**Kick-off: training quadcopter**

Schools that train remote pilots want a quadcopter for outdoor lessons. It must stay up for a whole lesson and survive the landings of beginners. We expect to sell 150 a year.

What it must do:
- Hover for one hour on a charge without payload, on no more than 280 W. The schools' chargers are for 21.6 V batteries.
- Lift a payload of 0.3 kg, hung underneath.
- Weigh 3.3 kg ready to fly, without payload. With payload it must stay under 4 kg, the limit of the training class.
- Fit into a 1.1 m square with the rotors turning, and stand no more than 400 mm high, for the schools' racks.
- Keep 80 mm free below it, for mown grass.
- Come down on level ground at 1 m/s without damage. A bent leg must be changed at the field with one hand tool.
- Have its battery changed in a minute, without tools.
- Hold its place by satellite when the trainee lets go of the sticks.
- Be armed by hand on the aircraft, and be stopped from the instructor's transmitter even if the flight computer has hung.
- Show the usual lights: green on its right, red on its left, white below.
- Work in dry weather from 0 to 35 °C, with dust about.

Parts and labour should come to no more than 2,000 euros an aircraft.

We are a small aircraft maker with our own assembly bench. Within reach are moulders, foundries, composite laminators, machine shops, sheet-metal and tube firms, plastics formers, printing bureaus, circuit-board makers and the usual catalogues.

## Design

**An hour on 280 W**

The hour and the 280 W settle the rotors. My parts add up to about 3.23 kg. With wires, solder and glue I reckon with 3.3 kg, so each rotor carries 8.1 N in hover. A 437 mm propeller sweeps 0.150 m². The air goes down at √(8.1 / (2 × 1.2 × 0.150)) = 4.7 m/s, which takes 38 W a rotor or 154 W in all. If 60% of the battery's power reaches the air, that is 257 W. A 381 mm propeller would need 154 × 437/381 = 177 W in the air and 295 W from the battery, so it is out.

The motors stand 360 mm from the centre, 509 mm from neighbour to neighbour. That leaves 72 mm between discs and makes the aircraft 946 mm wide. It fits the rack as it is, so the arms are fixed, with no hinges to work loose.

Electronics and lamps take some 7 W of the 257 W, which leaves 62 W a rotor. If controller and motor pass on 80% of it, 50 W reaches each shaft. At 3,200 rpm that is 0.15 N m. Thrust and torque grow with the square of speed: at 5,100 rpm I get 20 N and 0.38 N m. The bought outrunner gives 0.25 N m steadily and 0.45 at its peak, so it drives the propeller directly. Full thrust is for bursts only. Two 4 x 9 x 4 ball bearings carry the shaft, and a clip under the lower one takes the 20 N pull. All four rotors lift 80 N, 2.27 times the weight with payload. Neighbours turn opposite ways, so their torques cancel.

A six-cell pack of 21.6 V and 13 Ah holds 281 Wh. The hour uses 92% of it. A 15 Ah pack would leave more, but it is 0.17 kg heavier and would bring the parts alone to 3.40 kg.

**Arms and their ring**

Strength is easy. 20 N at 220 mm from the outermost stud is 4.4 N m, and the tube, weakened there by its bush holes, has a section modulus of 267 mm³: 16 MPa. Vibration decides. The rotors turn at 53 Hz in hover and 85 Hz at most. An 18 mm square tube with 1 mm walls gives 64 N/mm at the motor. With 0.131 kg there, a share of the tube included, a firmly held arm rings at about 110 Hz. A 15 mm tube gives 36 N/mm and 83 Hz, below full speed before the frame gives at all.

The frame does give. Each arm lies between a 1.2 mm base plate and a 3 mm X-shaped deck, on three M3 studs. Bushes inside the tube take the studs' squeeze. I estimate the lowest mode of the whole at 73 to 76 Hz, above hover but inside the range of full throttle.

The arms are carbon tubes, sawn and drilled in a jig. Half their fibres run lengthwise, which makes them as stiff as aluminium; the rest run across and aslant, to hold the bushes and the leg. In 6061 the four would weigh 227 g instead of 135, and the parts alone would come to 3.32 kg.

A moulded carbon hub would be lighter still. It also means laid-up or bought carbon for every plate. There the price aim decides for 6061, cut by laser and anodised. I pay for that in mass.

**Battery, belly and shell**

The battery could lie on top, but the antennas need the sky there and every change would open the cover. It slides into the belly from the tail instead. Squeezing two sprung latches frees it. A keyed 90 A connector mates as the drawer closes. Its socket floats 0.7 mm each way against the drawer's 0.4 mm of side play, so the rails carry the battery and the contacts don't.

One cage guides the drawer, holds the socket and hangs from the base plate by eight screws. Moulding would suit it, but a mould at, say, 15,000 euros adds 100 euros to each of a year's aircraft. The cage, drawer, radio hood and belly box are therefore printed in nylon powder, which needs no tool. The hood is also open to radio, as a metal one would not be.

Shell and belly are 1.2 mm polycarbonate formed over plugs. Their walls lean so that they come off; the steepest, at the arm mouths, lean 3°. Foam strips keep the shell's rim from chafing. They don't seal it, since mouths and vents are open.

**Trainee landings**

Legs at the motors would stand wider, but each blow would then run through 157 mm more of arm. I put them 203 mm out, just inside the shell's mouths. A leg is an 11 x 1 mm tube in a socket. It yields at 240 MPa × 72 mm³ = 17.3 N m, which is 88 N sideways at the foot. The socket's spigot passes through both walls of the arm and then sees 19.5 N m, or 406 MPa. In 7075 it stands that; in 6061 it would yield before the leg. Each 1 mm carbon wall then takes 19.5 N m / 17 mm = 1,150 N from the spigot, or 144 MPa in its hole. So the leg yields first, and one screw releases it. The bolt up through the socket also fixes a block over the arm, and the shell is nutted to its end.

At 1 m/s I estimate 24 g. The battery then pulls on the cage with 1.24 × 24 × 9.81 = 292 N, and the base plate reaches perhaps 185 MPa beside the cage's screws, against 240.

**Wires and the stop**

Two 10 AWG leads rise through a hatch to a power board between plate and deck. Four 30 A controllers lie beside the arm roots. Phase wires and lamp leads run inside the arms, out of reach of grass and blades. The main switch feeds the controllers only while the hand switch is forward and the control receiver's cut output is low. A latch on the power board also holds that switch open after each battery change or arming, until the instructor has set and released the cut. Neither these signals nor the control receiver's supply pass through the flight computer, which sits on four soft dampers over the centre. The satellite antennas stand on top, fore and aft. Lenses close the arms' ends, green and red in front and smoked behind, and a white beacon sits under the belly box.

**Putting it together**

Studs go into the plate first, then the belly with its cage, then the power board. Arms, leg sockets and blocks follow, and the deck closes the frame. Controllers and motors come next; the motor screws go in from below, through holes in the tube. Then come flight computer, belly box, shell, legs, propellers and battery. For service, with the blades turned across the arms, four nuts free the shell, and its leads are long enough to unplug by hand.

**Check**

- One hour, 280 W: to be tested. By the sums, hover takes 257 W, and 8% of the charge is left. A cold or worn pack gives less, so the test must include 0 °C, where that 8% may not be enough. In that case the pack must go in warm, or a bigger one needs mass saved elsewhere. With payload the power rises to about 293 W and the time falls to about 53 minutes.
- 21.6 V: met, six cells of 3.6 V.
- Payload 0.3 kg: missed as yet. The thrust is there, but the holder is still to be designed, and its form depends on the payload's size, which the schools have to name. The payload is to hang from the belly box's four pillars on longer screws, and brings the centre of mass, otherwise 5.5 mm aft by estimate, back to the middle.
- 3.3 kg: missed by a little on present sums, to be confirmed on the scales. Battery drawer 1.24, rotors 0.23 and the rest 1.76 make 3.23 kg; with 6061 arms and a 15 Ah pack they would make 3.49. The 0.07 kg in hand must take wires, solder, glue and the power board's components, which is tight. About 3.2 m of phase wire at 11 g/m make 35 g and the other leads some 30, so the wires alone use nearly all of it. The 5 g left won't cover the rest, so the aircraft ends a little above 3.3 kg unless mass comes out, first of the printed cage and belly box.
- Under 4 kg with payload: met, 3.6 kg, as long as the payload's holder and any excess over 3.3 kg stay under 0.4 kg together.
- 1.1 m square and 400 mm high: met, 946 and 358 mm.
- 80 mm free below: met without payload, 95 mm under the dome; a payload takes its own height from that, so its holder must carry it round the dome, clear of the white light, and no more than 15 mm below.
- Landing at 1 m/s: to be tested. The base plate is the thin spot.
- Leg change: missed as yet. It takes one screw and one hex key, but a fully bent leg takes 240 MPa × 100 mm³ = 24 N m, which makes 27 N m or 566 MPa in the spigot, and 7075 yields near 500. The spigot must become thicker or the leg weaker. Whether the socket then stays straight as the leg bends further, and whether a tube bent at the socket's mouth still slides out, with 0.1 mm of room round it, is to be tested. A leg bent on a trial arm must also show that the carbon walls hold the socket's spigot.
- Battery in a minute: no tools needed; the time is to be tested.
- Holding place by satellite: to be tested.
- Arming and stop: to be tested before the first flight. Their signals bypass the flight computer, so a hung one can't block them. A dead control receiver's output reads low and lets the rotors run, so the receiver has its own fused 5 V converter on the power board; fed through the flight computer, it could die with that one's supply. The test must include a loss of the computer's supply. If the receiver or its own converter fails, the cut is still lost. That stays open until a second receiver, or a landing by the flight computer when the signals cease, is worked out. The hand lever comes within 21 mm of a rotor's disc, so it may be used only with the rotors at rest. The latch on the power board keeps the main switch open after the battery goes in or the lever goes forward, until the instructor sets and releases the cut. Latch and main switch both ignore gaps of up to 0.3 s in their supply or the lever's contact, so that neither a dip nor a shake stops the rotors in flight; the cut itself acts at once; the test must show that too.
- Lights: colours and places met, green on the front right arm, red on the front left, white under the belly box; brightness to be tested.
- 0 to 35 °C and dust: to be tested. Motors and shell are open, so rain is excluded.
- 2,000 euros: not costed. Aluminium plates in place of carbon ones, printing without moulds, formed covers and catalogue motors serve it; the carbon arms work against it, and their price is to be worked out, as is that of the whole aircraft with its labour.

One risk remains outside the list: throttle bursts cross the frame's lowest mode. A tap test on the first aircraft must show where it lies. If that is below 85 Hz, as I estimate, the plates must be stiffened or the controllers' speed limit lowered.

The model that follows still lacks the payload's holder, which holds up its release. It also shows the power board with only its power connectors: main switch, latch and converters are only described, and their circuit has yet to be drawn.

design.py (build123d, millimetres) builds the pieces and their assembly, and ends with product, the parts list, where each made piece names the folder of its shop programs. Its other words: bodies: what moves as one, the first standing still; joins: how the copies of a body hold; joints: a tree, each at 0 in the pose drawn; after: joints that move first; holds_by: the pair that keeps a setting, or hand, or load; stops: copies that meet at the end of a range; cables: drawn only; order: each copy with the way it comes from, and how far; show: about six seconds of the product at work; comes_out: pulls right out; bends: pressed aside as the other moves; limbs: a latch, tab or flap that bends as part of its piece; yearly: how many are made in a year; spec: the ratings, loads, sizes and flows of such a product; drives: what moves each axis; tools: tool points with their payload; balances: it walks, flies, swims or balances. Part 1 of 3:

FILE: design.py
"""Training quadcopter. The nose points to -y, so the aircraft's right (green) side is -x."""
import functools
import math

from build123d import *


UP = (Align.CENTER, Align.CENTER, Align.MIN)
DOWN = (Align.CENTER, Align.CENTER, Align.MAX)
SIDES = (-1, 1)
DIAGONAL = math.sqrt(0.5)

# Fasteners
M3, M3_HOLE, M3_CLEAR, M3_LOOSE = 3, 3.2, 3.4, 4.2
CAP_D, CAP_H, CAP_KEY = 5.5, 3, 2.5  # ISO 4762
BUTTON_D, BUTTON_H, BUTTON_KEY = 5.7, 1.65, 2  # ISO 7380
NUT_AF, NUT_H = 5.5, 4  # ISO 10511
FLANGE_D, FLANGE_T = 6.9, 0.6  # of ISO 7380-2 screws and of flanged lock nuts
SPACER_D, BUSH_HOLE = 6, 6.1  # round spacers and bushes, and the hole that one is bonded in
INSERT_D, INSERT_L, INSERT_DEPTH, BOSS_D = 4, 4, 6, 9
INSERT_HEAD_D, INSERT_HEAD_T, INSERT_RECESS = 5.5, 0.6, 5.9  # a headed insert, and the recess for its head
TAPPING_L, SMALL_TAPPING, LARGE_TAPPING = 9.5, (2.2, 4.2, 1.8), (2.9, 5.5, 2.4)  # thread, and the head across and high
SMALL_PILOT, SMALL_CLEAR, LARGE_PILOT = 1.7, 2.4, 2.2

# Frame. R is the distance from the centre along an arm, W the distance across it.
ARM_ANGLES = (225, 315, 45, 135)  # front right, front left, rear left, rear right
MOTOR_R = 360
LEG_R = 203
ARM_Z, PLATE_T = 222, 1.2
PLATE_Z = ARM_Z - PLATE_T
ARM, ARM_WALL, ARM_CORNER = 18, 1, 1
ARM_FROM, ARM_TO = 56, 379.5
ARM_STUDS = (62, 105, 140)
ENTRY_R = 126  # the wires enter the arm's side here, through a grommet
SERVICE_R, SERVICE_D = 318, 8  # side hole, through which the leads are hooked along
DECK_Z = ARM_Z + ARM
BACKING_W, BACKING_T, BACKING_ENDS = 15.6, 1.2, (-24, 15)  # plate inside the tube; its ends are from the motor's axis
MOTOR_SCREWS = (-9.5, 9.5)  # the long pair of the 16 x 19 motor cross
SHAFT_HOLE, KEY_HOLE, WIRE_AT = 8, 6.5, -16.5
WIRE_BUSH_D, WIRE_BORE, WIRE_BUSH_L, WIRE_HOLE = 8, 7, 3.3, 8.1  # a phase plug passes beside two wires
BLOCK_L, BLOCK_W, BLOCK_SLOT, BLOCK_CHAMFER = 22, 22, 18.3, 2
BLOCK_POCKET = (10, 0.5)  # for the end of the leg socket's spigot

# Shell: heights are above its rim
GASKET_T, GASKET_SQUEEZED, GASKET_IN, GASKET_OUT = 3, 2.2, 2.4, 0.8
RIM_Z = ARM_Z + GASKET_SQUEEZED
SHELL_WALL = 1.2
MOUTH_R, MOUTH_W, MOUTH_H, STUB_R = 216, 13.7, 22, 192
MOUTH_LEAN, MOUTH_BLEND = 1.1, 4
# Control ribs from the middle of a side toward an arm: the rim along and out, the shoulder's inset and height, its blend
NOSE_RIBS = [(0, 100, 13, 34, 9), (26, 104, 16, 33, 9), (52, 106, 11, 30, 9), (78, 118, 7, 27, 7), (100, 123, 2, 24, 4)]
FLANK_RIBS = [(0, 106, 18, 35, 24), (26, 106, 18, 35, 24), (52, 112, 13, 31, 18), (78, 118, 7, 27, 10), (100, 123, 2, 24, 5)]
TAIL_RIBS = [(0, 120, 15, 31, 16), (26, 120, 15, 31, 16), (52, 121, 11, 27, 14), (78, 124, 6, 24, 9), (100, 128, 2, 23, 5)]
RIDGE = [(0, 47), (42, 47), (84, 49), (114, 35), (144, 24), (178, MOUTH_H), (STUB_R, MOUTH_H)]  # R and height along an arm
PROW_Y, PROW_H, PROW_RADIUS, PROW_TIP, PROW_TIP_RADIUS = -76, 46, 16, -99.5, 3.5
TOWER_Y, TOWER_H, TOWER_RADIUS, TOWER_DRAFT = 92, 49, 21, 14
PAD_DRAFT, PAD_EDGE, PAD_BLEND = 3, 2.5, 2
LEAD_HOLE = 8
DISC_SCREWS = [(-8.5, 0), (8.5, 0)]
MAST_SCREWS = [(13 * math.cos(math.radians(a)), 13 * math.sin(math.radians(a))) for a in (90, 210, 330)]
DISC_DOUBLER, MAST_DOUBLER, DOUBLER_T = (26, LEAD_HOLE), (36, 11), 2  # outside and bore
PORT_X, PORT_H, PORT_D = 14, 4, 16  # cable way from the hood, open to the rim so that the shell lifts off the leads

# Base plate and deck
PLATE_PROUD = 1
TONGUE = [(48, -141), (84, -116), (84, -100)]
TAIL_W, TAIL_Y = 136, 161
STACK_SQUARE = 45  # the standard square of M3 board holes
STACK = [(x * STACK_SQUARE / 2, y * STACK_SQUARE / 2) for x in SIDES for y in SIDES]
RING_YS, FRAME_SCREW_X, TAIL_SCREW_Y = (-78, 0, 78), 55, 153  # the rings of the frame inside the belly
BELLY_SCREWS = [(side * FRAME_SCREW_X, y) for y in (*RING_YS, TAIL_SCREW_Y) for side in SIDES]
HATCH, HATCH_Y, HATCH_CORNER = (64, 18), -87.5, 4  # the battery's lead with its plug and the keel's leads rise through it
VENTS = [(side * x, 0) for x in (74, 83, 92) for side in SIDES]
VENT_L, VENT_W = 44, 4
SPIGOT_HOLE = 9
DECK_T, DECK_ROOT, DECK_LEG, DECK_R, DECK_BLEND = 3, 36, 14, 147, 8
GROMMET_HOLE, GROMMET_BORE, GROMMET_D, GROMMET_LIP, GROMMET_FLANGE = 10, 7, 14, 12, 2

# Legs
LEG_D, LEG_WALL = 11, 1
FOOT_H, FOOT_STEM, FOOT_GRIP = 8, 9, 0.5
SOCKET_D, SOCKET_L, SOCKET_BORE, SOCKET_DEPTH, SOCKET_FLAT = 14.5, 24, 11.2, 18.5, 6.8
SOCKET_LIP_D, SOCKET_LIP_H = 13, 2.5
SOCKET_CHAMFER = (SOCKET_D - SOCKET_LIP_D) / 2
SPIGOT_SEAT, SPIGOT_D, SPIGOT_NIP = 8, 7.95, 0.1  # reamed in both walls of the arm; the spigot meets the root block once the tube is nipped
SPIGOT_H = PLATE_T + ARM + BLOCK_POCKET[1] - SPIGOT_NIP
HEAD_POCKET_D, HEAD_POCKET = 6, 2  # for the mouth bolt, in the socket's floor
PLUG_D, PLUG_L, PLUG_COLLAR = 8.7, 13, 1
SOCKET_FLOOR = PLATE_Z - SOCKET_L + SOCKET_DEPTH
LEG_TOP = SOCKET_FLOOR - PLUG_COLLAR
LEG_L = LEG_TOP - FOOT_H
LEG_SCREW_DROP = 5  # below the leg's top
EDGE = 0.4  # lead-in chamfers

# Motor, heights above its mounting face
BELL_D, BELL_FROM, BELL_TO, BELL_WALL, SPOKES, SPOKE_W = 50, 10, 16, 1.3, 6, 3.4
MOTOR_H, HUB_D, HUB_FROM = 22, 19, 16
BASE_D, BASE_H, NECK_D, NECK_H, BASE_NOTCHES, BASE_TAPPED = 38, 5, 34, 8, 24, 7
TUBE_D, TUBE_H = 12, 15
STATOR_D, STACK_FROM, STACK_H, TEETH, MAGNETS = 44.4, 10, 5, 18, 24
TOOTH_W, SHOE_T, SLOT_MOUTH = 2.4, 1, 3  # laminations of 0.2 mm
COIL_FROM, COIL_TO, COIL_H = 10, 20, 7  # 14 turns a tooth, in star
BEARING_BORE, BEARING_D, BEARING_W, BEARING_ZS = 4, 9, 4, (0.6, 11)
STUB_D, STUB_H, GROOVE_D, CLIP_D, CLIP_T = 5, 8.5, 3.2, 7, 0.6
PROP_SCREWS = (-7, 7)

# Propeller stations: radius, leading edge ahead, trailing edge behind, trailing edge's drop, thickness
PROP_HUB_D, PROP_HUB_H, PROP_EDGE_H = 20, 4.5, 3.2
BLADE = [(8, 7, 7, 1.5, 3.6), (19, 7, 8, 3, 3.2), (32, 7, 13, 6.5, 3), (46, 7, 22, 10, 2.8), (62, 7, 28, 11, 2.6), (82, 7, 31, 10.3, 2.4), (105, 7, 29, 8, 2.2),
         (132, 6.5, 25, 6, 2), (160, 6, 20, 4, 1.7), (187, 5.5, 13, 2.2, 1.3), (207, 5, 7, 1.2, 1), (218.5, 3.5, 0.5, 0.4, 0.6)]

# Tip lights
LENS_T, LENS_PLUG, LENS_DEPTH, LENS_EDGE = 1.5, 15.6, 4, 0.3
LENS_LEDGE, LENS_WELL, POCKET_RADIUS = 3, 11.4, 1.2  # seat of the board and room for its lamp
TIP_BOARD, TIP_BOARD_T, TIP_BOARD_PLAY = 13, 1, 0.3

# Belly. Its rows: height below the plate, half width, front, corner radius, and the wall's lean
PRINT_WALL, GLUE_GAP = 1.6, 0.2
BELLY_ROWS = [(0, 67, -141, 24, 33), (9, 62.5, -137, 17, 27), (23, 57, -132, 12, 18), (46, 51, -126, 9, 12)]
BELLY_EDGE, BELLY_END = 4, 3
KEEL_W, KEEL_FRONT, KEEL_DEPTH, KEEL_CORNER, KEEL_EDGE, KEEL_DRAFT = 82, -116, 61, 12, 2, 3
NOSE_HOLE_X, NOSE_HOLE_DROP, NOSE_HOLE_D = 26.5, 21, 3
KEEL_LEAD_AT, KEEL_LEAD_HOLE = (-22, -97.8), 9

# The frame inside the belly
SILL_H, RING_T, BOSS_H = 3.2, 4, 8
RING_WINDOW = [(41, -12), (55, -12), (47, -40), (41, -40)]  # air passes beside the battery
RAIL, RAIL_T, MOUTH_LEAD = 6, 1.2, 1.2  # an angle along each corner of the battery's bay, and the lead-in at its mouth
BULKHEAD_T, BULKHEAD_DROP, CHEEK_X = 3, 14, 20
LINER_T, LINER_PROUD, LINER_PLAY = 1.2, 1, 0.4  # the collar that lines the plate's hatch
HOLDER_WALLS, HOLDER_H, SOCKET_FLOAT, SOCKET_END_PLAY = (2, 6), 18, 0.7, 0.4  # the battery's socket floats between two walls
PAD_W, PAD_H, PAD_T, PAD_SQUEEZED, PAD_X = 12, 26, 6, 4, 28  # two foam pads press the drawer on its barbs with about 35 N

# Box and beacon under the keel
BOX_Y, BOX_L, BOX_H, BOX_CORNER = -70, 68, 31, 1.5
BOX_SCREWS = [(x * 35, y * 28) for x in SIDES for y in SIDES]
BOX_PILLAR_L, BOX_BOSS_D, BOX_RIM_GAP, BOX_COUNTERBORE = 25, 11, 0.3, (7.6, 2.2)
COLLAR_D, COLLAR_H, COLLAR_FLOOR = 62, 9, 2
BARREL_D, BARREL_H, BARREL_FLANGE, BARREL_BORE = 63, 11.5, 3, 32
DOME_THREAD, DOME_PITCH, DOME_THREAD_L = 58, 1, 3.6
GLAND_D, GLAND_FLOOR, GLAND_W, RELIEF_D, RELIEF_W = 58.8, 56.4, 2.2, 58.6, 2
DOME_H, DOME_BORE, DOME_FLOOR, DOME_EDGE, DOME_RIM, DOME_STEP = 13, 53, 2.5, 6, 3, 0.5
ORING_BORE, ORING_CORD = 56, 1.5
BEACON_SCREWS = [(21 * math.cos(math.radians(a)), 21 * math.sin(math.radians(a))) for a in (0, 120, 240)]
BEACON_BOARD_D, BEACON_BOARD_T = 50, 1.6

# Hood, the raised block aft
HOOD_W, HOOD_H, HOOD_CORNER, HOOD_EDGE = 124, 26, 4, 2
SWITCH_AT, SWITCH_D, SWITCH_HOLE, SWITCH_NUT = (46, 131), 6, 6.3, (8, 2)  # miniature toggle switch, M6 x 0.75
SWITCH_BUSH, SWITCH_PIVOT, SWITCH_LEVER, SWITCH_THROW = 9, 6.9, 11.1, 12.5
SWITCH_CASE, TERMINAL_PITCH, TERMINAL_L = (7.9, 13.2, 9.7), 4.7, 4.2

# Battery drawer
PACK_W, PACK_L, PACK_H, PACK_Y = 72, 194, 38, 9
SWELL, CASE_ROOM = 11, 0.8  # free above the pack for its cells to grow, and round it
CASE_WALL, CASE_PLAY, NOSE_WALL, NOSE_CHAMFER = 1.2, 0.4, 2.2, 2.2
LID_T, LID_SEAT = 1, 180
CASE_Z = PLATE_Z - KEEL_DEPTH + SHELL_WALL + SILL_H
CASE_W = PACK_W + 2 * (CASE_ROOM + CASE_WALL)
CASE_H = CASE_WALL + PACK_H + SWELL + LID_T
CASE_NOSE = PACK_Y - PACK_L / 2 - CASE_ROOM - NOSE_WALL
CAP_T, OVERTRAVEL = 2, 0.6  # the drawer goes in this much further, for its barbs to catch
LATCH_ROOT, LATCH_END, LATCH_T, LATCH_FROM, LATCH_H, LATCH_SLIT = 124, 181, 3, 12, 26, 1.5
BARB, BARB_L, BARB_RAKE, LATCH_SWING = 2.2, 8, 0.15, 5  # the barb's face follows its swing
GRIP_LIP, GRIP_RIBS, GRIP_RIB_D = 3, (167, 170, 173), 1.2
PLUG_Z, PLUG_BOSS_L, PLUG_BOSS_H, PLUG_SLOT = 192, 8, 14, 19.6
XT90_W, XT90_H, XT90_PITCH, XT90_PIN, XT90_SHROUD, XT90_WALL, XT90_PLAY, XT90_KEY = 21, 10.3, 10.9, 4.5, 12, 0.9, 0.2, 3
XT90_FLANGE, XT90_SCREW, XT90_SCREW_HOLE, XT90_TAIL = (36, 3, 12), 15, 3.6, (19, 5, 8)  # flange and solder end: wide, thick, high
XT90_GAP = 2  # between a mated pair's shroud and shoulder
PLUG_PANEL = CASE_NOSE - PLUG_BOSS_L
SOCKET_Y = PLUG_PANEL - 2 * XT90_FLANGE[1] - XT90_GAP - XT90_SHROUD

# Electronics
SPACER_L, PILLAR_L = 4, 12
BOARD, BOARD_T = 104, 2  # an octagon, across its flats
BOARD_Z = ARM_Z + SPACER_L
BOARD_TOP = BOARD_Z + BOARD_T
CONTACT_GRIP = 0.04
INLET_Y, INLET_HOLE, INLET_BACK, INLET_L, LEAD_PLUG_L = -28, 3.8, 2.5, 27, 12  # the board's XT90PW from its pins, and the grip of its plug
XT30_W, XT30_T, XT30_H, XT30_IN, XT30_WALL, XT30_PITCH, XT30_PIN_HOLE = 10.2, 5.2, 8, 5, 0.8, 5, 1.8
OUTLET_AT, SIGNAL_AT, LAMP_AT = (48.3, 6.3), (47, 16.3), (41, 4.5)  # each arm's sockets stand clear of the deck, mirrored in x and y
SUPPLY_AT, OUTPUTS_AT, CUT_AT, ARMING_AT, BEACON_AT = (12, 47), (-12, 47), (5.6, 39), (-5.6, 39), (-16, -46)
ESC_FROM, ESC_AT, ESC_L, ESC_W, ESC_H = 67, 25, 40, 22, 12  # each lies beside its arm, toward the flank
PHASE_PITCH, PHASE_H, PHASE_PIN, PHASE_SLEEVE = 5, 7, (2, 7), (3.2, 9)  # bullet plugs: across and long
DAMPER_R, DAMPER_D, DAMPER_H, DAMPER_WALL, DAMPER_SEAT, DAMPER_HOLE, DAMPER_BORE, DAMPER_BUTTON = 42, 13, 9, 0.7, 7.2, 5, 3, (8, 1.5)
COMPUTER, COMPUTER_H, COMPUTER_SUNK, EAR_W, EAR_T, COMPUTER_SOCKET = 46, 15, 3, 10, 3, 13
RECEIVER, RECEIVER_Y = (38, 24, 10), 76
RADIO, RADIO_AT = (46, 26, 11), (-25, 142)
CONTROL, CONTROL_AT = (22, 16, 7), (37, 147)
TRACKER = (50, 12, 22)

# Antennas
DISC_D, DISC_RIM, DISC_CROWN, DISC_FLAT, DISC_RAIL = 77, 10.5, 3, 36, (34, 3)
MAST_D, MAST_BASE_H, MAST_H, MAST_TOP_D, SMA_D, SMA_L = 38, 15, 85, 35, 6.35, 8


# ---------------------------------------------------------------- the shell's form

def all_ribs(ribs):
    """A side's ribs, and the two where it runs into an arm's straight stub."""
    return ribs + [((r - MOUTH_W) * DIAGONAL, (r + MOUTH_W) * DIAGONAL, MOUTH_LEAN, MOUTH_H, MOUTH_BLEND) for r, _ in RIDGE[-2:]]


def control_net(ribs, wall, skirt):
    """Six control points a rib: foot, top of the wall, shoulder, start of the roof, roof, ridge. wall sets them in; the foot lies skirt below the rim."""
    ribs, net = all_ribs(ribs), []
    for k, ((along, out, inset, high, blend), (r, top)) in enumerate(zip(ribs, RIDGE)):
        run = Vector(1, 0) if k == 0 else Vector(1, 1) if k >= len(ribs) - 2 else Vector(ribs[k + 1][:2]) - Vector(ribs[k - 1][:2])
        inward = Vector(run.Y, -run.X).normalized()
        rim, ridge = Vector(along, out), Vector(r * DIAGONAL, r * DIAGONAL, top)
        shoulder = rim + inward * inset + Vector(0, 0, high)
        roof = Vector((shoulder.X + ridge.X) / 2, (shoulder.Y + ridge.Y) / 2, top)
        rise, over = (shoulder - rim).normalized(), (roof - shoulder).normalized()
        shoulder += (over - rise).normalized() * (wall / math.sqrt((1 + rise.dot(over)) / 2))
        foot, down = shoulder - rise * ((shoulder.Z + skirt) / rise.Z), Vector(0, 0, wall)
        blend -= 0.8 * wall
        net.append([foot, shoulder - rise * blend, shoulder, shoulder + over * blend, roof - down, ridge - down])
    return net


@functools.cache
def skin(wall=0, past=4):
    """The solid that lies wall inside the shell's outer face, with its two antenna pads; it runs past the rim and the mouths."""
    stub, faces, feet, ends = Vector(1, 1) * ((MOUTH_R + past - STUB_R) * DIAGONAL), [], [], {}
    for ribs, swap, ways in ((NOSE_RIBS, False, (-1,)), (TAIL_RIBS, False, (1,)), (FLANK_RIBS, True, SIDES)):
        net = control_net(ribs, wall, past)
        for sx, sy in ((sx, sy) for sx in SIDES for sy in ways):
            placed = [[Vector(sx * (p.Y if swap else p.X), sy * (p.X if swap else p.Y), p.Z) for p in rib] for rib in net + [[p + stub for p in net[-1]]]]
            for part in (placed[:-1], placed[-2:]):
                faces += [Face.make_bezier_surface([rib[a:b] for rib in part]) for a, b in ((0, 2), (1, 4), (3, 6))]
                feet.append(Edge.make_bezier(*[rib[0] for rib in part]))
            ends.setdefault((sx, sy), []).append(placed[-1])
    for left, right in ends.values():
        sill = Edge.make_line(left[0], right[0])
        feet.append(sill)
        faces.append(Face(Wire([sill, *[Edge.make_bezier(*rib[a:b]) for rib in (left, right) for a, b in ((0, 2), (1, 4), (3, 6))]])))
    with BuildPart() as body:
        add(Solid(Shell(faces + [Face(Wire(feet))])))
        for pad in (prow(wall, past), tower(wall, past)):
            add(pad)
            if PAD_BLEND + wall > 1:  # blend the pad into the roof
                roof = {e for face in body.faces().filter_by(GeomType.BEZIER) for e in face.edges()}
                sides = {e for face in body.faces() if face.geom_type != GeomType.BEZIER and face.center().Z > 0 and (face.center() - pad.center()).length < 2 * TOWER_RADIUS for e in face.edges()}
                fillet([e for e in body.edges() if e in roof and e in sides], PAD_BLEND + wall)
    return body.part


def prow(wall, past):
    """The wedge that carries the disc antenna out over the nose."""
    with BuildPart() as pad:
        for z in (-past, PROW_H - wall):
            grow = (PROW_H - z) * math.tan(math.radians(PAD_DRAFT)) - wall
            big, small, tip = PROW_RADIUS + grow, PROW_TIP_RADIUS + grow, PROW_TIP + PROW_TIP_RADIUS
            sine = (big - small) / (PROW_Y - tip)
            back, front = (big * math.sqrt(1 - sine ** 2), PROW_Y - big * sine), (small * math.sqrt(1 - sine ** 2), tip - small * sine)
            with BuildSketch(Plane.XY.offset(z)):
                with BuildLine():
                    ThreePointArc(back, (0, PROW_Y + big), (-back[0], back[1]))
                    Line((-back[0], back[1]), (-front[0], front[1]))
                    ThreePointArc((-front[0], front[1]), (0, tip - small), front)
                    Line(front, back)
                make_face()
        loft(ruled=True)
        fillet(pad.edges().group_by(Axis.Z)[-1], PAD_EDGE - wall)
    return pad.part


def tower(wall, past):
    """The round pad under the mast."""
    with BuildPart() as pad:
        top = TOWER_RADIUS - wall * math.tan(math.radians(45 - TOWER_DRAFT / 2))
        with Locations(Location((0, TOWER_Y, -past), (0, 0, -90))):
            Cone(top + (TOWER_H - wall + past) * math.tan(math.radians(TOWER_DRAFT)), top, TOWER_H - wall + past, align=UP)
        fillet(pad.edges().group_by(Axis.Z)[-1], PAD_EDGE - wall)
    return pad.part


def rim_points(ribs, proud):
    """Seven points along half a side's rim, proud outside it, and the corner of the mouth."""
    points = []
    for step in range(7):
        row = [Vector(rib[:2]) for rib in all_ribs(ribs)]
        while len(row) > 2:
            row = [a + (b - a) * (step / 6) for a, b in zip(row, row[1:])]
        run = (row[1] - row[0]).normalized() if step else Vector(1, 0)
        points.append(row[0] + (row[1] - row[0]) * (step / 6) + Vector(-run.Y, run.X) * proud)
    return points + [Vector(MOUTH_R - MOUTH_W - proud, MOUTH_R + MOUTH_W + proud) * DIAGONAL]


def quarter(ribs, proud):
    """A quarter of the plan, between two arms' centre lines, whose edge lies proud outside the rim. It faces +y."""
    points = rim_points(ribs, proud)
    with BuildSketch() as plan:
        with BuildLine():
            for k in (0, 2, 4):
                ThreePointArc(*points[k:k + 3])
            Polyline(*points[-2:], Vector(MOUTH_R, MOUTH_R) * DIAGONAL, (0, 0))
            mirror(about=Plane.YZ)
        make_face()
    return plan.sketch


# ---------------------------------------------------------------- frame

def make_shell():
    with BuildPart() as shell:
        add(skin())
        add(skin(SHELL_WALL, 8), mode=Mode.SUBTRACT)
        Box(2 * MOUTH_R, 2 * MOUTH_R, 2 * TOWER_H, rotation=(0, 0, 45), align=UP, mode=Mode.INTERSECT)
        with PolarLocations(LEG_R, 4, 45):
            Cylinder(M3_CLEAR / 2, TOWER_H, align=UP, mode=Mode.SUBTRACT)
        for y, high, screws in ((PROW_Y, PROW_H, DISC_SCREWS), (TOWER_Y, TOWER_H, MAST_SCREWS)):
            with BuildSketch(Plane((0, y, high))):
                Circle(LEAD_HOLE / 2)
                with Locations(*screws):
                    Circle(M3_CLEAR / 2)
            extrude(amount=-2 * SHELL_WALL, mode=Mode.SUBTRACT)
        with Locations(Location((PORT_X, TAIL_RIBS[0][1], PORT_H), (90, 0, 0))):
            Cylinder(PORT_D / 2, 18, mode=Mode.SUBTRACT)
    return shell.part


def make_base_plate():
    with BuildPart() as plate:
        with BuildSketch():
            for ribs, angle in ((TAIL_RIBS, 0), (FLANK_RIBS, 90), (NOSE_RIBS, 180), (FLANK_RIBS, 270)):
                add(quarter(ribs, PLATE_PROUD), rotation=angle)
            Polygon(*TONGUE, *[(-x, y) for x, y in TONGUE[::-1]], align=None)
            RectangleRounded(TAIL_W, TAIL_Y, HOOD_CORNER, align=(Align.CENTER, Align.MIN))
            for r, d in [(r, M3) for r in ARM_STUDS] + [(LEG_R, SPIGOT_HOLE)]:
                with PolarLocations(r, 4, 45):
                    Circle(d / 2, mode=Mode.SUBTRACT)
            for places, d in ((STACK, M3), (BELLY_SCREWS, M3_LOOSE)):
                with Locations(*places):
                    Circle(d / 2, mode=Mode.SUBTRACT)
            with Locations((0, HATCH_Y)):
                RectangleRounded(*HATCH, HATCH_CORNER, mode=Mode.SUBTRACT)
            with Locations(*VENTS):
                SlotOverall(VENT_L, VENT_W, rotation=90, mode=Mode.SUBTRACT)
        extrude(amount=PLATE_T)
    return plate.part


def make_deck():
    # With the base plate it carries the arms' bending
    with BuildPart() as deck:
        with BuildSketch() as plan:
            with PolarLocations(0, 4, 45):
                Polygon((0, -DECK_ROOT / 2), (DECK_R, -DECK_LEG / 2), (DECK_R, DECK_LEG / 2), (0, DECK_ROOT / 2), align=None)
            fillet(plan.vertices().sort_by_distance((0, 0))[-8:], 4)
            fillet(plan.vertices().sort_by_distance((0, 0))[:4], DECK_BLEND)
            for r, d in [(r, M3_CLEAR) for r in ARM_STUDS] + [(DAMPER_R, DAMPER_HOLE)]:
                with PolarLocations(r, 4, 45):
                    Circle(d / 2, mode=Mode.SUBTRACT)
            with Locations(*STACK):
                Circle(M3_CLEAR / 2, mode=Mode.SUBTRACT)
        extrude(amount=DECK_T)
    return deck.part


def doubler(outside, bore, screws):
    """It lies under an antenna's pad, and spreads a knock to the pad's wall."""
    with BuildPart() as disc:
        with BuildSketch():
            Circle(outside / 2)
            Circle(bore / 2, mode=Mode.SUBTRACT)
            with Locations(*screws):
                Circle(M3_CLEAR / 2, mode=Mode.SUBTRACT)
        extrude(amount=DOUBLER_T)
    return disc.part


def make_disc_doubler():
    return doubler(*DISC_DOUBLER, DISC_SCREWS)


def make_mast_doubler():
    return doubler(*MAST_DOUBLER, MAST_SCREWS)


def gasket(ribs, pad=None, hood=False):
    """A foam strip that keeps one side's rim from chafing and rattling; it is no seal, as mouths and vents are open.
    pad is the centre and radius of an antenna pad's foot that bulges from the rim."""
    def within(proud):
        with BuildSketch(mode=Mode.PRIVATE) as area:
            add(quarter(ribs, proud))
            if pad:
                with Locations((0, pad[0])):
                    Circle(pad[1] + proud)
        return area.sketch

    outer, inner = within(GASKET_OUT), within(-GASKET_IN)
    with BuildPart() as strip:
        with BuildSketch():
            add(outer)
            if hood:  # a loop under the hood's rim
                with Locations((0, (TAIL_Y + TOWER_Y) / 2)):
                    RectangleRounded(HOOD_W + 2 * GASKET_OUT, TAIL_Y - TOWER_Y, HOOD_CORNER)
                with BuildSketch(mode=Mode.SUBTRACT):
                    with Locations((0, (TAIL_Y + TOWER_Y) / 2)):
                        RectangleRounded(HOOD_W - 2 * GASKET_IN, TAIL_Y - TOWER_Y - 2 * (GASKET_IN + GASKET_OUT), 1)
                    add(outer, mode=Mode.SUBTRACT)
            add(inner, mode=Mode.SUBTRACT)
        extrude(amount=GASKET_T)
    return strip.part


def make_nose_gasket():
    return gasket(NOSE_RIBS, (-PROW_TIP - PROW_TIP_RADIUS, PROW_TIP_RADIUS + PROW_H * math.tan(math.radians(PAD_DRAFT))))


def make_flank_gasket():
    return gasket(FLANK_RIBS)


def make_tail_gasket():
    return gasket(TAIL_RIBS, (TOWER_Y, TOWER_RADIUS + TOWER_H * math.tan(math.radians(TOWER_DRAFT))), hood=True)


# Holes at the motor's seat, from its axis: (x, diameter) in the upper and the lower wall
SEAT_TOP = [(WIRE_AT, WIRE_HOLE), (0, SHAFT_HOLE), *[(x, M3_HOLE) for x in MOTOR_SCREWS]]
SEAT_BOTTOM = [(x, KEY_HOLE) for x in MOTOR_SCREWS]
ARM_HOLES = [(r - MOTOR_R, BUSH_HOLE) for r in ARM_STUDS] + [(LEG_R - MOTOR_R, SPIGOT_SEAT)]  # through both walls


def make_arm():
    with BuildPart() as arm:
        with BuildSketch(Plane.YZ.offset(ARM_FROM - MOTOR_R)):
            RectangleRounded(ARM, ARM, ARM_CORNER)
            Rectangle(ARM - 2 * ARM_WALL, ARM - 2 * ARM_WALL, mode=Mode.SUBTRACT)
        extrude(amount=ARM_TO - ARM_FROM)
        for row, way in ((SEAT_TOP + ARM_HOLES, UP), (SEAT_BOTTOM + ARM_HOLES, DOWN)):
            for x, d in row:
                with Locations((x, 0)):
                    Cylinder(d / 2, ARM, align=way, mode=Mode.SUBTRACT)
        with Locations(Location((SERVICE_R - MOTOR_R, 0, 0), (-90, 0, 0))):
            Cylinder(SERVICE_D / 2, ARM, align=UP, mode=Mode.SUBTRACT)
        with Locations(Location((ENTRY_R - MOTOR_R, 0, 0), (-90, 0, 0))):  # in both sides, so that one arm fits all four places
            Cylinder(GROMMET_HOLE / 2, 2 * ARM, mode=Mode.SUBTRACT)
    return arm.part


def make_motor_backing():
    # z = 0 lies under the tube's upper wall; it spreads the screws' pull to the side walls, which clock it
    start, end = BACKING_ENDS
    with BuildPart() as backing:
        with BuildSketch():
            with Locations((start, 0)):
                Rectangle(end - start, BACKING_W, align=(Align.MIN, Align.CENTER))
            for x, d in SEAT_TOP:
                with Locations((x, 0)):
                    Circle(d / 2, mode=Mode.SUBTRACT)
        extrude(amount=-BACKING_T)
    return backing.part


def make_wire_bush():
    # It lines the hole through which the phase wires rise, and dowels the backing to the tube
    return bush(WIRE_BUSH_D, WIRE_BORE, WIRE_BUSH_L, DOWN)


BLOCK_H = RIM_Z + MOUTH_H - SHELL_WALL - ARM_Z


def make_root_block():
    # It straddles the arm in the shell's mouth. The mouth bolt screws into it from below, and draws the leg socket's spigot up against it
    with BuildPart() as block:
        Box(BLOCK_L, BLOCK_W, BLOCK_H, align=UP)
        chamfer(block.edges().filter_by(Axis.X).group_by(Axis.Z)[-1], BLOCK_CHAMFER)
        Box(BLOCK_L, BLOCK_SLOT, ARM, align=UP, mode=Mode.SUBTRACT)
        chamfer(block.edges().filter_by(Axis.X).group_by(Axis.Z)[0].sort_by(Axis.Y)[1:3], EDGE)
        Cylinder(BLOCK_POCKET[0] / 2, ARM + BLOCK_POCKET[1], align=UP, mode=Mode.SUBTRACT)
        Cylinder(M3 / 2, BLOCK_H, align=UP, mode=Mode.SUBTRACT)
    return block.part


def make_lens():
    # z = 0 is the tube's end; the plug points to +z, into the tube
    with BuildPart() as lens:
        with BuildSketch():
            RectangleRounded(ARM, ARM, ARM_CORNER)
        extrude(amount=-LENS_T)
        with BuildSketch():
            RectangleRounded(LENS_PLUG, LENS_PLUG, ARM_CORNER)
        extrude(amount=LENS_DEPTH)
        chamfer(lens.edges().group_by(Axis.Z)[-1], LENS_EDGE)
        for size, floor in ((TIP_BOARD + TIP_BOARD_PLAY, LENS_LEDGE), (LENS_WELL, 0)):
            with BuildSketch(Plane.XY.offset(floor)):
                RectangleRounded(size, size, POCKET_RADIUS)
            extrude(amount=LENS_DEPTH, mode=Mode.SUBTRACT)
    return lens.part


# ---------------------------------------------------------------- legs

def make_leg():
    with BuildPart() as leg:
        with BuildSketch():
            Circle(LEG_D / 2)
            Circle(LEG_D / 2 - LEG_WALL, mode=Mode.SUBTRACT)
        extrude(amount=-LEG_L)
        with Locations(Location((0, 0, -LEG_SCREW_DROP), (0, 90, 0))):
            Cylinder(M3_CLEAR / 2, LEG_D, align=UP, mode=Mode.SUBTRACT)
    return leg.part


def make_leg_plug():
    # z = 0 is the collar's underside, on the leg's top. The cross screw clocks it while the glue sets
    with BuildPart() as plug:
        Cylinder(PLUG_D / 2, PLUG_L - PLUG_COLLAR, align=DOWN)
        Cylinder(LEG_D / 2, PLUG_COLLAR, align=UP)
        chamfer(plug.edges().group_by(Axis.Z)[0] + plug.edges().group_by(Axis.Z)[-1], EDGE)
        with Locations(Location((0, 0, -LEG_SCREW_DROP), (0, 90, 0))):
            Cylinder(M3 / 2, 2 * PLUG_D, mode=Mode.SUBTRACT)
    return plug.part


SOCKET_SCREW_Z = LEG_TOP - LEG_SCREW_DROP - PLATE_Z
SOCKET_SEAT = 7  # height of the flat under the screw's head


def make_leg_socket():
    # z = 0 bears on the base plate. The spigot takes the leg's bending to both walls of the arm, so the leg yields before its bolt does
    with BuildPart() as socket:
        with BuildSketch(Plane.XZ):
            Polygon((0, 0), (0, -SOCKET_L), (SOCKET_LIP_D / 2, -SOCKET_L), (SOCKET_LIP_D / 2, SOCKET_LIP_H - SOCKET_L),
                    (SOCKET_D / 2, SOCKET_LIP_H + SOCKET_CHAMFER - SOCKET_L), (SOCKET_D / 2, 0), align=None)
        revolve()
        Cylinder(SPIGOT_D / 2, SPIGOT_H, align=UP)
        chamfer(socket.edges().group_by(Axis.Z)[-1], EDGE)
        with Locations((0, 0, -SOCKET_L)):
            Cylinder(SOCKET_BORE / 2, SOCKET_DEPTH, align=UP, mode=Mode.SUBTRACT)
        chamfer(socket.edges().group_by(Axis.Z)[0].sort_by(SortBy.RADIUS)[0], EDGE)
        with Locations((0, 0, SOCKET_DEPTH - SOCKET_L)):
            Cylinder(HEAD_POCKET_D / 2, HEAD_POCKET, align=UP, mode=Mode.SUBTRACT)
        Cylinder(M3_HOLE / 2, 2 * SOCKET_L, mode=Mode.SUBTRACT)
        with Locations(Location((SOCKET_FLAT, 0, SOCKET_SCREW_Z), (0, 90, 0))):
            Box(SOCKET_SEAT, SOCKET_D, 2, align=UP, mode=Mode.SUBTRACT)
            Cylinder(M3_HOLE / 2, SOCKET_FLAT, mode=Mode.SUBTRACT)
    return socket.part


def make_foot():
    with BuildPart() as foot:
        Cylinder(LEG_D / 2, FOOT_H, align=UP)
        fillet(foot.edges().group_by(Axis.Z)[0], 0.8)
        Cylinder((LEG_D + FOOT_GRIP) / 2 - LEG_WALL, FOOT_H + FOOT_STEM, align=UP)
        chamfer(foot.edges().group_by(Axis.Z)[-1], 0.8)
    return foot.part


# ---------------------------------------------------------------- belly, box, beacon, hood

@functools.cache
def hull(inset=0, past=4):
    """The solid that lies inset inside the belly's flared tub and keel. z = 0 is the plate's underside; it runs past that, and past the tail."""
    far = TAIL_Y + 30
    with BuildPart() as tub:
        plans = []
        for drop, half, front, corner, lean in BELLY_ROWS:
            lift, flare = inset * (drop == BELLY_ROWS[-1][0]), inset / math.cos(math.radians(lean))
            with BuildSketch(Plane((0, front + flare, lift - drop)), mode=Mode.PRIVATE) as plan:
                RectangleRounded(2 * (half - flare), far - front - flare - drop / 4, corner - flare, align=(Align.CENTER, Align.MIN))
            plans.append(plan.sketch)
        loft(plans)
        fillet(tub.edges().group_by(Axis.Z)[0], BELLY_EDGE - inset)
        extrude(plans[0], amount=past, taper=-BELLY_ROWS[0][-1])
        with BuildSketch(Plane((0, KEEL_FRONT + inset, inset - KEEL_DEPTH))):
            RectangleRounded(KEEL_W - 2 * inset, TAIL_Y + KEEL_CORNER - KEEL_FRONT, KEEL_CORNER - inset, align=(Align.CENTER, Align.MIN))
        extrude(amount=KEEL_DEPTH / 2, taper=-KEEL_DRAFT)
        fillet(tub.edges().group_by(Axis.Z)[0], KEEL_EDGE - inset)
    return tub.part


CASE_FLOOR = CASE_Z - PLATE_Z  # in the belly's coordinates
BAY_W, BAY_H = CASE_W + 2 * CASE_PLAY, CASE_H + CASE_PLAY
BULKHEAD_Y = CASE_NOSE - PAD_SQUEEZED
BELLY_Y = TAIL_Y - BELLY_END
KEEL_HOLES = [(x, BOX_Y + y, M3_CLEAR) for x, y in BOX_SCREWS] + [(*KEEL_LEAD_AT, KEEL_LEAD_HOLE)]
ASTERN, AHEAD = (Align.CENTER, Align.MAX, Align.MAX), (Align.CENTER, Align.MIN, Align.MIN)


def make_belly():
    with BuildPart() as belly:
        add(hull())
        add(hull(SHELL_WALL, 8), mode=Mode.SUBTRACT)
        with Locations((0, BELLY_Y - GLUE_GAP, -GLUE_GAP)):  # trimmed a little short: the frame places it
            Box(2 * TAIL_Y, 2 * TAIL_Y, KEEL_DEPTH, align=ASTERN, mode=Mode.INTERSECT)
        for x, y, d in KEEL_HOLES:
            with Locations((x, y, -KEEL_DEPTH)):
                Cylinder(d / 2, SHELL_WALL, align=UP, mode=Mode.SUBTRACT)
        with Locations(*[Location((side * NOSE_HOLE_X, BELLY_ROWS[0][2], -NOSE_HOLE_DROP), (-90, 0, 0)) for side in SIDES]):
            Cylinder(NOSE_HOLE_D / 2, KEEL_FRONT - BELLY_ROWS[0][2], align=UP, mode=Mode.SUBTRACT)
    return belly.part


def across(y):
    """A plane across the aircraft: its sketches are drawn in x and z, and extrude forward."""
    return Plane.XZ.offset(-y)


def make_bay_frame():
    # One cage that is screwed to the plate, and to which the belly is bonded: three rings, four rails that guide the battery all the way,
    # a bulkhead with the socket's holder, and the tail's end wall, behind which the latches hook
    front, middle, plug_z = BULKHEAD_Y - BULKHEAD_T, CASE_FLOOR + BAY_H / 2, PLUG_Z - PLATE_Z
    outer_w, outer_h, reach = BAY_W + 2 * RAIL_T, BAY_H + 2 * RAIL_T, BELLY_Y - TAIL_SCREW_Y + BOSS_D / 2
    flange_w, flange_t, flange_h = XT90_FLANGE
    gate, back = HOLDER_WALLS
    with BuildPart() as frame:
        with Locations(*[(0, y) for y in RING_YS]):
            Box(2 * TAIL_Y, RING_T, KEEL_DEPTH, align=DOWN)
        with BuildSketch(across(TAIL_Y)) as windows:
            Polygon(*RING_WINDOW[::-1], align=None)
            fillet(windows.vertices(), 2)
            mirror(about=Plane.YZ)
        extrude(amount=2 * TAIL_Y, mode=Mode.SUBTRACT)
        with Locations(*BELLY_SCREWS):
            Cylinder(BOSS_D / 2, BOSS_H, align=DOWN)
        with Locations((0, BELLY_Y)):  # the tail's screw blocks, and a lip that is bonded into the belly
            Box(2 * TAIL_Y, reach, -CASE_FLOOR - BAY_H, align=ASTERN)
            Box(2 * TAIL_Y, reach / 2, KEEL_DEPTH, align=ASTERN)
        with Locations((0, BELLY_Y, CASE_FLOOR + BAY_H - RAIL)):  # room for the barbs
            Box(2 * (FRAME_SCREW_X - BOSS_D), reach, BAY_H - 2 * RAIL, align=ASTERN, mode=Mode.SUBTRACT)
        with BuildSketch(across(BELLY_Y)):  # rails
            with Locations((0, middle)):
                with GridLocations(outer_w - RAIL, outer_h - RAIL, 2, 2):
                    Rectangle(RAIL, RAIL)
        extrude(amount=BELLY_Y - front)
        with Locations((0, front, CASE_FLOOR - RAIL_T)):  # bulkhead, and its walls back to the first ring
            Box(outer_w, RING_YS[0] - front, RAIL_T - CASE_FLOOR, align=AHEAD)
        with Locations((0, BULKHEAD_Y, CASE_FLOOR)):  # the bay, open between the upper rails
            Box(BAY_W, 2 * TAIL_Y, BAY_H, align=AHEAD, mode=Mode.SUBTRACT)
        with Locations((0, RING_YS[0] + RING_T / 2, middle)):
            Box(outer_w - 2 * RAIL, 2 * TAIL_Y, KEEL_DEPTH, align=AHEAD, mode=Mode.SUBTRACT)
        with BuildSketch(across(RING_YS[0] - RING_T / 2)):  # ways for the plug and the leads
            with Locations((0, -LINER_T)):
                Rectangle(2 * CHEEK_X, KEEL_DEPTH, align=(Align.CENTER, Align.MAX))
                Rectangle(outer_w - 2 * RAIL, BULKHEAD_DROP - LINER_T, align=(Align.CENTER, Align.MAX))
        extrude(amount=RING_YS[0] - front, mode=Mode.SUBTRACT)
        with BuildSketch(Plane.XY.offset(plug_z - HOLDER_H / 2)):  # the socket's holder, on two cheeks
            with Locations((0, SOCKET_Y - back)):
                Rectangle(2 * (CHEEK_X + PRINT_WALL), front - SOCKET_Y + back, align=(Align.CENTER, Align.MIN))
            with Locations((0, SOCKET_Y + flange_t + SOCKET_END_PLAY + gate)):
                Rectangle(2 * CHEEK_X, TAIL_Y, align=(Align.CENTER, Align.MIN), mode=Mode.SUBTRACT)
        extrude(amount=HOLDER_H)
        for wide, high, start, deep in ((flange_w, flange_h, SOCKET_Y, flange_t + SOCKET_END_PLAY), (XT90_W, XT90_H, SOCKET_Y - back, front - SOCKET_Y)):
            with Locations((0, start, plug_z - high / 2 - SOCKET_FLOAT)):
                Box(wide + 2 * SOCKET_FLOAT, deep, HOLDER_H, align=AHEAD, mode=Mode.SUBTRACT)
        for d, way in ((SMALL_PILOT, 1), (SMALL_CLEAR, -1)):
            with BuildSketch(across(SOCKET_Y)):
                with Locations(*[(side * XT90_SCREW, plug_z) for side in SIDES]):
                    Circle(d / 2)
            extrude(amount=way * back, mode=Mode.SUBTRACT)
        add(hull(SHELL_WALL + GLUE_GAP), mode=Mode.INTERSECT)
        for inset, start, mode in ((LINER_PLAY, 0, Mode.ADD), (LINER_PLAY + LINER_T, CASE_FLOOR + BAY_H, Mode.SUBTRACT)):  # collar in the hatch
            with BuildSketch(Plane((0, HATCH_Y, start))):
                RectangleRounded(HATCH[0] - 2 * inset, HATCH[1] - 2 * inset, HATCH_CORNER - inset)
            extrude(amount=PLATE_T + LINER_PROUD - start, mode=mode)
        with BuildPart():  # end wall
            with Locations((0, TAIL_Y)):
                Box(2 * TAIL_Y, BELLY_END, KEEL_DEPTH, align=ASTERN)
            add(hull(), mode=Mode.INTERSECT)
            with Locations((0, BELLY_Y, CASE_FLOOR)):
                Box(BAY_W, BELLY_END, BAY_H, align=AHEAD, mode=Mode.SUBTRACT)
        chamfer(frame.faces().filter_by(Plane.XZ).sort_by(Axis.Y)[-1].inner_wires()[0].edges(), MOUTH_LEAD)
        with Locations(*BELLY_SCREWS):
            Cylinder(INSERT_D / 2, INSERT_DEPTH, align=DOWN, mode=Mode.SUBTRACT)
            Cylinder(INSERT_RECESS / 2, INSERT_HEAD_T, align=DOWN, mode=Mode.SUBTRACT)
    return frame.part


def make_battery_pad():
    with BuildPart() as pad:
        with BuildSketch():
            RectangleRounded(PAD_W, PAD_H, 2)
        extrude(amount=PAD_T)
    return pad.part


def make_belly_box():
    # z = 0 is the keel's underside. The box hangs on four pillars, and comes off from below
    bottom = -BOX_H - COLLAR_H
    with BuildPart() as box:
        with BuildSketch(Plane.XY.offset(-BOX_RIM_GAP)):
            RectangleRounded(KEEL_W, BOX_L, BOX_CORNER)
        extrude(amount=BOX_RIM_GAP - BOX_H)
        with Locations((0, 0, -BOX_H)):
            Cylinder(COLLAR_D / 2, COLLAR_H, align=DOWN)
        with Locations((0, 0, -BOX_PILLAR_L)):
            Box(KEEL_W - 2 * PRINT_WALL, BOX_L - 2 * PRINT_WALL, BOX_PILLAR_L, align=UP, mode=Mode.SUBTRACT)
        with BuildSketch(Plane.XY.offset(PRINT_WALL - BOX_H)):
            Rectangle(KEEL_W - 2 * PRINT_WALL, BOX_L - 2 * PRINT_WALL)
            with Locations(*[(x + math.copysign(2, x), y + math.copysign(2, y)) for x, y in BOX_SCREWS]):
                RectangleRounded(BOX_BOSS_D + 4, BOX_BOSS_D + 4, BOX_BOSS_D / 2, mode=Mode.SUBTRACT)
        extrude(amount=BOX_H, mode=Mode.SUBTRACT)
        with BuildSketch(Plane.XY.offset(bottom + COLLAR_FLOOR)):
            Circle(COLLAR_D / 2 - PRINT_WALL)
            with Locations(*BEACON_SCREWS):
                Circle(BOSS_D / 2, mode=Mode.SUBTRACT)
        extrude(amount=COLLAR_H, mode=Mode.SUBTRACT)
        with Locations((0, 0, bottom)):
            Cylinder(BARREL_BORE / 2 - 0.2, BARREL_FLANGE - 1, align=DOWN)  # pilot for the barrel
            chamfer(box.edges().group_by(Axis.Z)[0], EDGE)
            Cylinder(BARREL_BORE / 2 - 0.2 - PRINT_WALL, 2 * BARREL_FLANGE, mode=Mode.SUBTRACT)
            with Locations(*BEACON_SCREWS):
                Cylinder(INSERT_D / 2, INSERT_DEPTH, align=UP, mode=Mode.SUBTRACT)
        with Locations(*[(x, y, -BOX_H) for x, y in BOX_SCREWS]):
            Cylinder(BOX_COUNTERBORE[0] / 2, BOX_COUNTERBORE[1], align=UP, mode=Mode.SUBTRACT)
            Cylinder(M3_CLEAR / 2, BOX_H, align=UP, mode=Mode.SUBTRACT)
    return box.part


def make_beacon_barrel():
    # z = 0 is its mouth, into which the dome screws (M58 x 1); the flange cools the lamp board
    with BuildPart() as barrel:
        Cylinder(BARREL_D / 2, BARREL_H, align=UP)
        for d, start, end in ((BARREL_BORE, 0, BARREL_H), (DOME_THREAD, 0, BARREL_H - BARREL_FLANGE), (GLAND_D, 0, GLAND_W),
                              (RELIEF_D, BARREL_H - BARREL_FLANGE - RELIEF_W, BARREL_H - BARREL_FLANGE)):
            with Locations((0, 0, start)):
                Cylinder(d / 2, end - start, align=UP, mode=Mode.SUBTRACT)
        chamfer(barrel.edges().group_by(Axis.Z)[0] + barrel.edges().group_by(Axis.Z)[-1], EDGE)
        with Locations(*BEACON_SCREWS):
            Cylinder(M3_CLEAR / 2, BARREL_H, align=UP, mode=Mode.SUBTRACT)
    return barrel.part


def make_dome():
    # z = 0 is the shoulder that meets the barrel
    with BuildPart() as dome:
        Cylinder(BARREL_D / 2 - DOME_STEP, DOME_H, align=DOWN)
        fillet(dome.edges().group_by(Axis.Z)[0], DOME_EDGE)
        Cylinder(BARREL_D / 2, DOME_RIM, align=DOWN)
        Cylinder(GLAND_FLOOR / 2, GLAND_W, align=UP)
        with Locations((0, 0, GLAND_W)):
            Cylinder(DOME_THREAD / 2, DOME_THREAD_L, align=UP)
        chamfer(dome.edges().group_by(Axis.Z)[-1], EDGE)
        with BuildPart(mode=Mode.SUBTRACT) as room:
            with Locations((0, 0, DOME_FLOOR - DOME_H)):
                Cylinder(DOME_BORE / 2, 2 * DOME_H, align=UP)
            fillet(room.edges().group_by(Axis.Z)[0], DOME_EDGE / 2)
    return dome.part


def make_oring():
    # It keeps the dome from shaking loose, and wet out of its thread; the lamp's room breathes into the box
    with BuildPart() as ring:
        Torus((ORING_BORE + ORING_CORD) / 2, ORING_CORD / 2)
    return ring.part


def make_hood():
    # In the shell's coordinates. Nylon, so that the radios under it can be heard
    start = TOWER_Y
    with BuildPart() as hood:
        with BuildSketch(Plane((0, start, 0))):
            RectangleRounded(HOOD_W, TAIL_Y - GASKET_OUT - start, HOOD_CORNER, align=(Align.CENTER, Align.MIN))
        extrude(amount=HOOD_H)
        fillet(hood.edges().group_by(Axis.Z)[-1], HOOD_EDGE)
        add(skin(-GLUE_GAP), mode=Mode.SUBTRACT)
        with BuildPart(mode=Mode.SUBTRACT):
            with BuildSketch(Plane((0, start, -1))):
                RectangleRounded(HOOD_W - 2 * PRINT_WALL, TAIL_Y - GASKET_OUT - start - PRINT_WALL, HOOD_CORNER - PRINT_WALL, align=(Align.CENTER, Align.MIN))
            extrude(amount=HOOD_H - PRINT_WALL + 1)
            add(skin(-GLUE_GAP - PRINT_WALL), mode=Mode.SUBTRACT)
        with Locations(Location((PORT_X, TAIL_RIBS[0][1], PORT_H), (90, 0, 0))):
            Cylinder(PORT_D / 2, 18, mode=Mode.SUBTRACT)
        with Locations(*[(SWITCH_AT[0] + side * (SWITCH_CASE[0] / 2 + 0.3 + PRINT_WALL / 2), SWITCH_AT[1], HOOD_H - PRINT_WALL) for side in SIDES]):
            Box(PRINT_WALL, SWITCH_CASE[1], 3, align=DOWN)  # ribs keep the switch from turning
        with Locations((*SWITCH_AT, HOOD_H)):
            Cylinder(SWITCH_HOLE / 2, 2 * PRINT_WALL + 1, mode=Mode.SUBTRACT)
    return hood.part


# ---------------------------------------------------------------- battery drawer

LATCH_X = CASE_W / 2 - LATCH_T
ROOM_W, ROOM_L = PACK_W + 2 * CASE_ROOM, PACK_L + 2 * CASE_ROOM
PLUG_LEVEL = PLUG_Z - CASE_Z  # in the case's coordinates

def make_battery_case():
    # z = 0 is its underside. Two sprung arms hook behind the frame's end wall; squeezing their ends frees it, and their lips give the fingers a hold
    wall, half, back, cap_y = CASE_WALL, CASE_W / 2, PACK_Y + ROOM_L / 2, TAIL_Y + OVERTRAVEL
    with BuildPart() as case:
        with Locations((0, CASE_NOSE, 0)):
            Box(CASE_W, cap_y - CASE_NOSE, CASE_H, align=AHEAD)
        chamfer(case.edges().group_by(Axis.Y)[0], NOSE_CHAMFER)
        with BuildSketch(Plane.XY.offset(wall)):
            with Locations((0, PACK_Y)):
                Rectangle(ROOM_W, ROOM_L)
            with Locations((0, back + wall)):
                Rectangle(2 * LATCH_X, cap_y - back - wall, align=(Align.CENTER, Align.MIN))
        extrude(amount=CASE_H, mode=Mode.SUBTRACT)
        with Locations((0, PACK_Y, CASE_H)):  # seat of the lid
            Box(CASE_W, LID_SEAT, LID_T, align=DOWN, mode=Mode.SUBTRACT)
        with BuildSketch(Plane.YZ):  # cooling slots
            with Locations((PACK_Y, CASE_H / 2)):
                with GridLocations(46, 8, 4, 4):
                    SlotOverall(38, 4)
        extrude(amount=half, both=True, mode=Mode.SUBTRACT)
        with BuildSketch(across(cap_y)):  # end cap, notched for the arms
            with Locations((0, PLATE_Z - KEEL_DEPTH - CASE_Z)):
                RectangleRounded(KEEL_W + 2, KEEL_DEPTH - 0.5, 3, align=(Align.CENTER, Align.MIN))
            with Locations(*[(side * (LATCH_X + 5), LATCH_FROM + LATCH_H / 2) for side in SIDES]):
                Rectangle(20, LATCH_H + 2 * LATCH_SLIT, mode=Mode.SUBTRACT)
        extrude(amount=-CAP_T)
        with BuildSketch(across(CASE_NOSE)):  # boss for the plug
            with Locations((0, PLUG_LEVEL)):
                Rectangle(XT90_FLANGE[0] + 2, PLUG_BOSS_H)
            with Locations(*[(side * XT90_SCREW, PLUG_LEVEL) for side in SIDES]):
                Circle(LARGE_PILOT / 2, mode=Mode.SUBTRACT)
        extrude(amount=PLUG_BOSS_L)
        with Locations((0, PLUG_PANEL, PLUG_LEVEL - XT90_TAIL[2] / 2 - GLUE_GAP)):  # the plug drops in with the pack, on its leads
            Box(PLUG_SLOT, PLUG_BOSS_L + NOSE_WALL, CASE_H, align=AHEAD, mode=Mode.SUBTRACT)
        with Locations(*[(0, LATCH_ROOT, z) for z in (LATCH_FROM - LATCH_SLIT, LATCH_FROM + LATCH_H)]):
            Box(CASE_W, cap_y - LATCH_ROOT, LATCH_SLIT, align=AHEAD, mode=Mode.SUBTRACT)
        with BuildSketch(Plane.XY.offset(LATCH_FROM)):
            Polygon((LATCH_X, BELLY_Y - BARB_L), (half, BELLY_Y - BARB_L), (half + BARB, BELLY_Y - 1), (half + BARB, BELLY_Y - BARB_RAKE), (half, BELLY_Y),
                    (half, LATCH_END - GRIP_LIP - 1), (half + GRIP_LIP, LATCH_END - GRIP_LIP), (half + GRIP_LIP, LATCH_END - 1), (half + GRIP_LIP - 1, LATCH_END), (LATCH_X, LATCH_END), align=None)
            with Locations(*[(half, y) for y in GRIP_RIBS]):
                Circle(GRIP_RIB_D / 2)
            mirror(about=Plane.YZ)
        extrude(amount=LATCH_H)
    return case.part


def make_battery_lid():
    # It lies on the case's side walls, and their raised ends place it
    with BuildPart() as lid:
        with BuildSketch() as plan:
            Rectangle(ROOM_W - 2 * GLUE_GAP, ROOM_L - 2 * GLUE_GAP)
            Rectangle(CASE_W, LID_SEAT - 2 * GLUE_GAP)
            fillet(plan.vertices().filter_by(lambda v: abs(v.Y) > LID_SEAT / 2), 2)
        extrude(amount=LID_T)
    return lid.part


def make_pack():
    with BuildPart() as pack:
        Box(PACK_W, PACK_L, PACK_H, align=UP)
        fillet(pack.edges().filter_by(Axis.X), 6)
    return pack.part


def xt90_outline(female, inset=0):
    """The keyed section of an XT90 connector: the minus side is cut off."""
    with BuildSketch(mode=Mode.PRIVATE) as outline:
        Rectangle(XT90_W - 2 * inset, XT90_H - 2 * inset)
        chamfer(outline.vertices().group_by(Axis.X)[-1 if female else 0], XT90_KEY - 0.6 * inset)
    return outline.sketch


def xt90(female, grip=0, tight=0):
    """An XT90 connector whose back lies on y = 0, and which mates toward +y. Without a grip it has a flange and solder ends."""
    # Mating faces as XT90
    shoulder = grip or XT90_FLANGE[1]
    with BuildPart() as body:
        with BuildSketch(Plane.XZ):
            if grip:
                add(xt90_outline(female))
            else:
                RectangleRounded(XT90_FLANGE[0], XT90_FLANGE[2], 2)
                with Locations(*[(side * XT90_SCREW, 0) for side in SIDES]):
                    Circle(XT90_SCREW_HOLE / 2, mode=Mode.SUBTRACT)
        extrude(amount=-shoulder)
        if not grip:
            with BuildSketch(Plane.XZ):
                SlotOverall(XT90_TAIL[0], XT90_TAIL[2])
            extrude(amount=XT90_TAIL[1])
        with BuildSketch(across(shoulder)):
            add(xt90_outline(female, XT90_WALL + XT90_PLAY if female else 0))
            if not female:
                add(xt90_outline(female, XT90_WALL), mode=Mode.SUBTRACT)
        extrude(amount=-XT90_SHROUD)
        mouth = body.faces().sort_by(Axis.Y)[-1]
        chamfer((mouth.outer_wire() if female else mouth.inner_wires()[0]).edges(), 0.8 if female else EDGE)
        with BuildSketch(across(shoulder)):
            with Locations(*[(side * XT90_PITCH / 2, 0) for side in SIDES]):
                Circle((XT90_PIN - tight) / 2)
        extrude(amount=-(XT90_SHROUD if female else XT90_SHROUD - 1), mode=Mode.SUBTRACT if female else Mode.ADD)
        chamfer(body.edges().filter_by(GeomType.CIRCLE).group_by(Axis.Y)[-1], EDGE)
    return body.part


def make_battery_plug():
    return xt90(female=True)


def make_battery_socket():
    return xt90(female=False)


def make_lead_plug():
    return xt90(female=True, grip=LEAD_PLUG_L, tight=CONTACT_GRIP)


def make_board_inlet():
    return xt90(female=False, grip=INLET_L - XT90_SHROUD)


# ---------------------------------------------------------------- motors and propellers, bought

def make_motor_base():
    with BuildPart() as base:
        Cylinder(BASE_D / 2, BASE_H, align=UP)
        with PolarLocations(BASE_D / 2, BASE_NOTCHES, 7.5):
            Box(1.2, 2, 2, align=UP, mode=Mode.SUBTRACT)
        Cylinder(NECK_D / 2, NECK_H, align=UP)
        Cylinder(TUBE_D / 2, TUBE_H, align=UP)
        Cylinder(BEARING_D / 2 - 1, TUBE_H, align=UP, mode=Mode.SUBTRACT)
        with Locations((0, 0, BEARING_ZS[0] + BEARING_W)):
            Cylinder(BEARING_D / 2, TUBE_H, align=DOWN, mode=Mode.SUBTRACT)
        with Locations((0, 0, BEARING_ZS[1])):
            Cylinder(BEARING_D / 2, TUBE_H, align=UP, mode=Mode.SUBTRACT)
        with Locations(*[(x, 0) for x in MOTOR_SCREWS], (0, -8), (0, 8)):
            Cylinder(M3 / 2, BASE_TAPPED, align=UP, mode=Mode.SUBTRACT)
        with Locations((WIRE_AT, 0)):
            Cylinder(WIRE_BORE / 2, BASE_H - 1, align=UP, mode=Mode.SUBTRACT)  # the phase wires enter here
    return base.part


def make_motor_stator():
    with BuildPart() as core:
        with BuildSketch(Plane.XY.offset(STACK_FROM)):
            Circle(STATOR_D / 2)
            Circle(STATOR_D / 2 - SHOE_T, mode=Mode.SUBTRACT)
            with PolarLocations(STATOR_D / 2, TEETH, 180 / TEETH):
                Rectangle(6, SLOT_MOUTH, mode=Mode.SUBTRACT)
            with PolarLocations((COIL_FROM + COIL_TO) / 2, TEETH):
                Rectangle(COIL_TO - COIL_FROM + 3, TOOTH_W)
            Circle(COIL_FROM - 0.4)
            Circle(TUBE_D / 2, mode=Mode.SUBTRACT)
        extrude(amount=STACK_H)
    return core.part


def make_motor_windings():
    spread, middle = math.tan(math.pi / TEETH), STACK_FROM + STACK_H / 2
    with BuildPart() as coil:
        for r in (COIL_FROM, COIL_TO):
            with BuildSketch(Plane((r, 0, middle), x_dir=(0, 1, 0), z_dir=(1, 0, 0))):
                RectangleRounded(2 * r * spread - 0.5, COIL_H, r * spread / 2)
        loft(ruled=True)
        with Locations((0, 0, middle)):
            Box(BELL_D, TOOTH_W, STACK_H, mode=Mode.SUBTRACT)
    with BuildPart() as windings:
        with PolarLocations(0, TEETH):
            add(coil.part)
        with BuildSketch(Plane.XY.offset(middle - COIL_H / 2 - 0.4)):  # the wires from coil to coil
            Circle(COIL_FROM + 2)
            Circle(COIL_FROM + 0.5, mode=Mode.SUBTRACT)
        extrude(amount=1)
    return windings.part
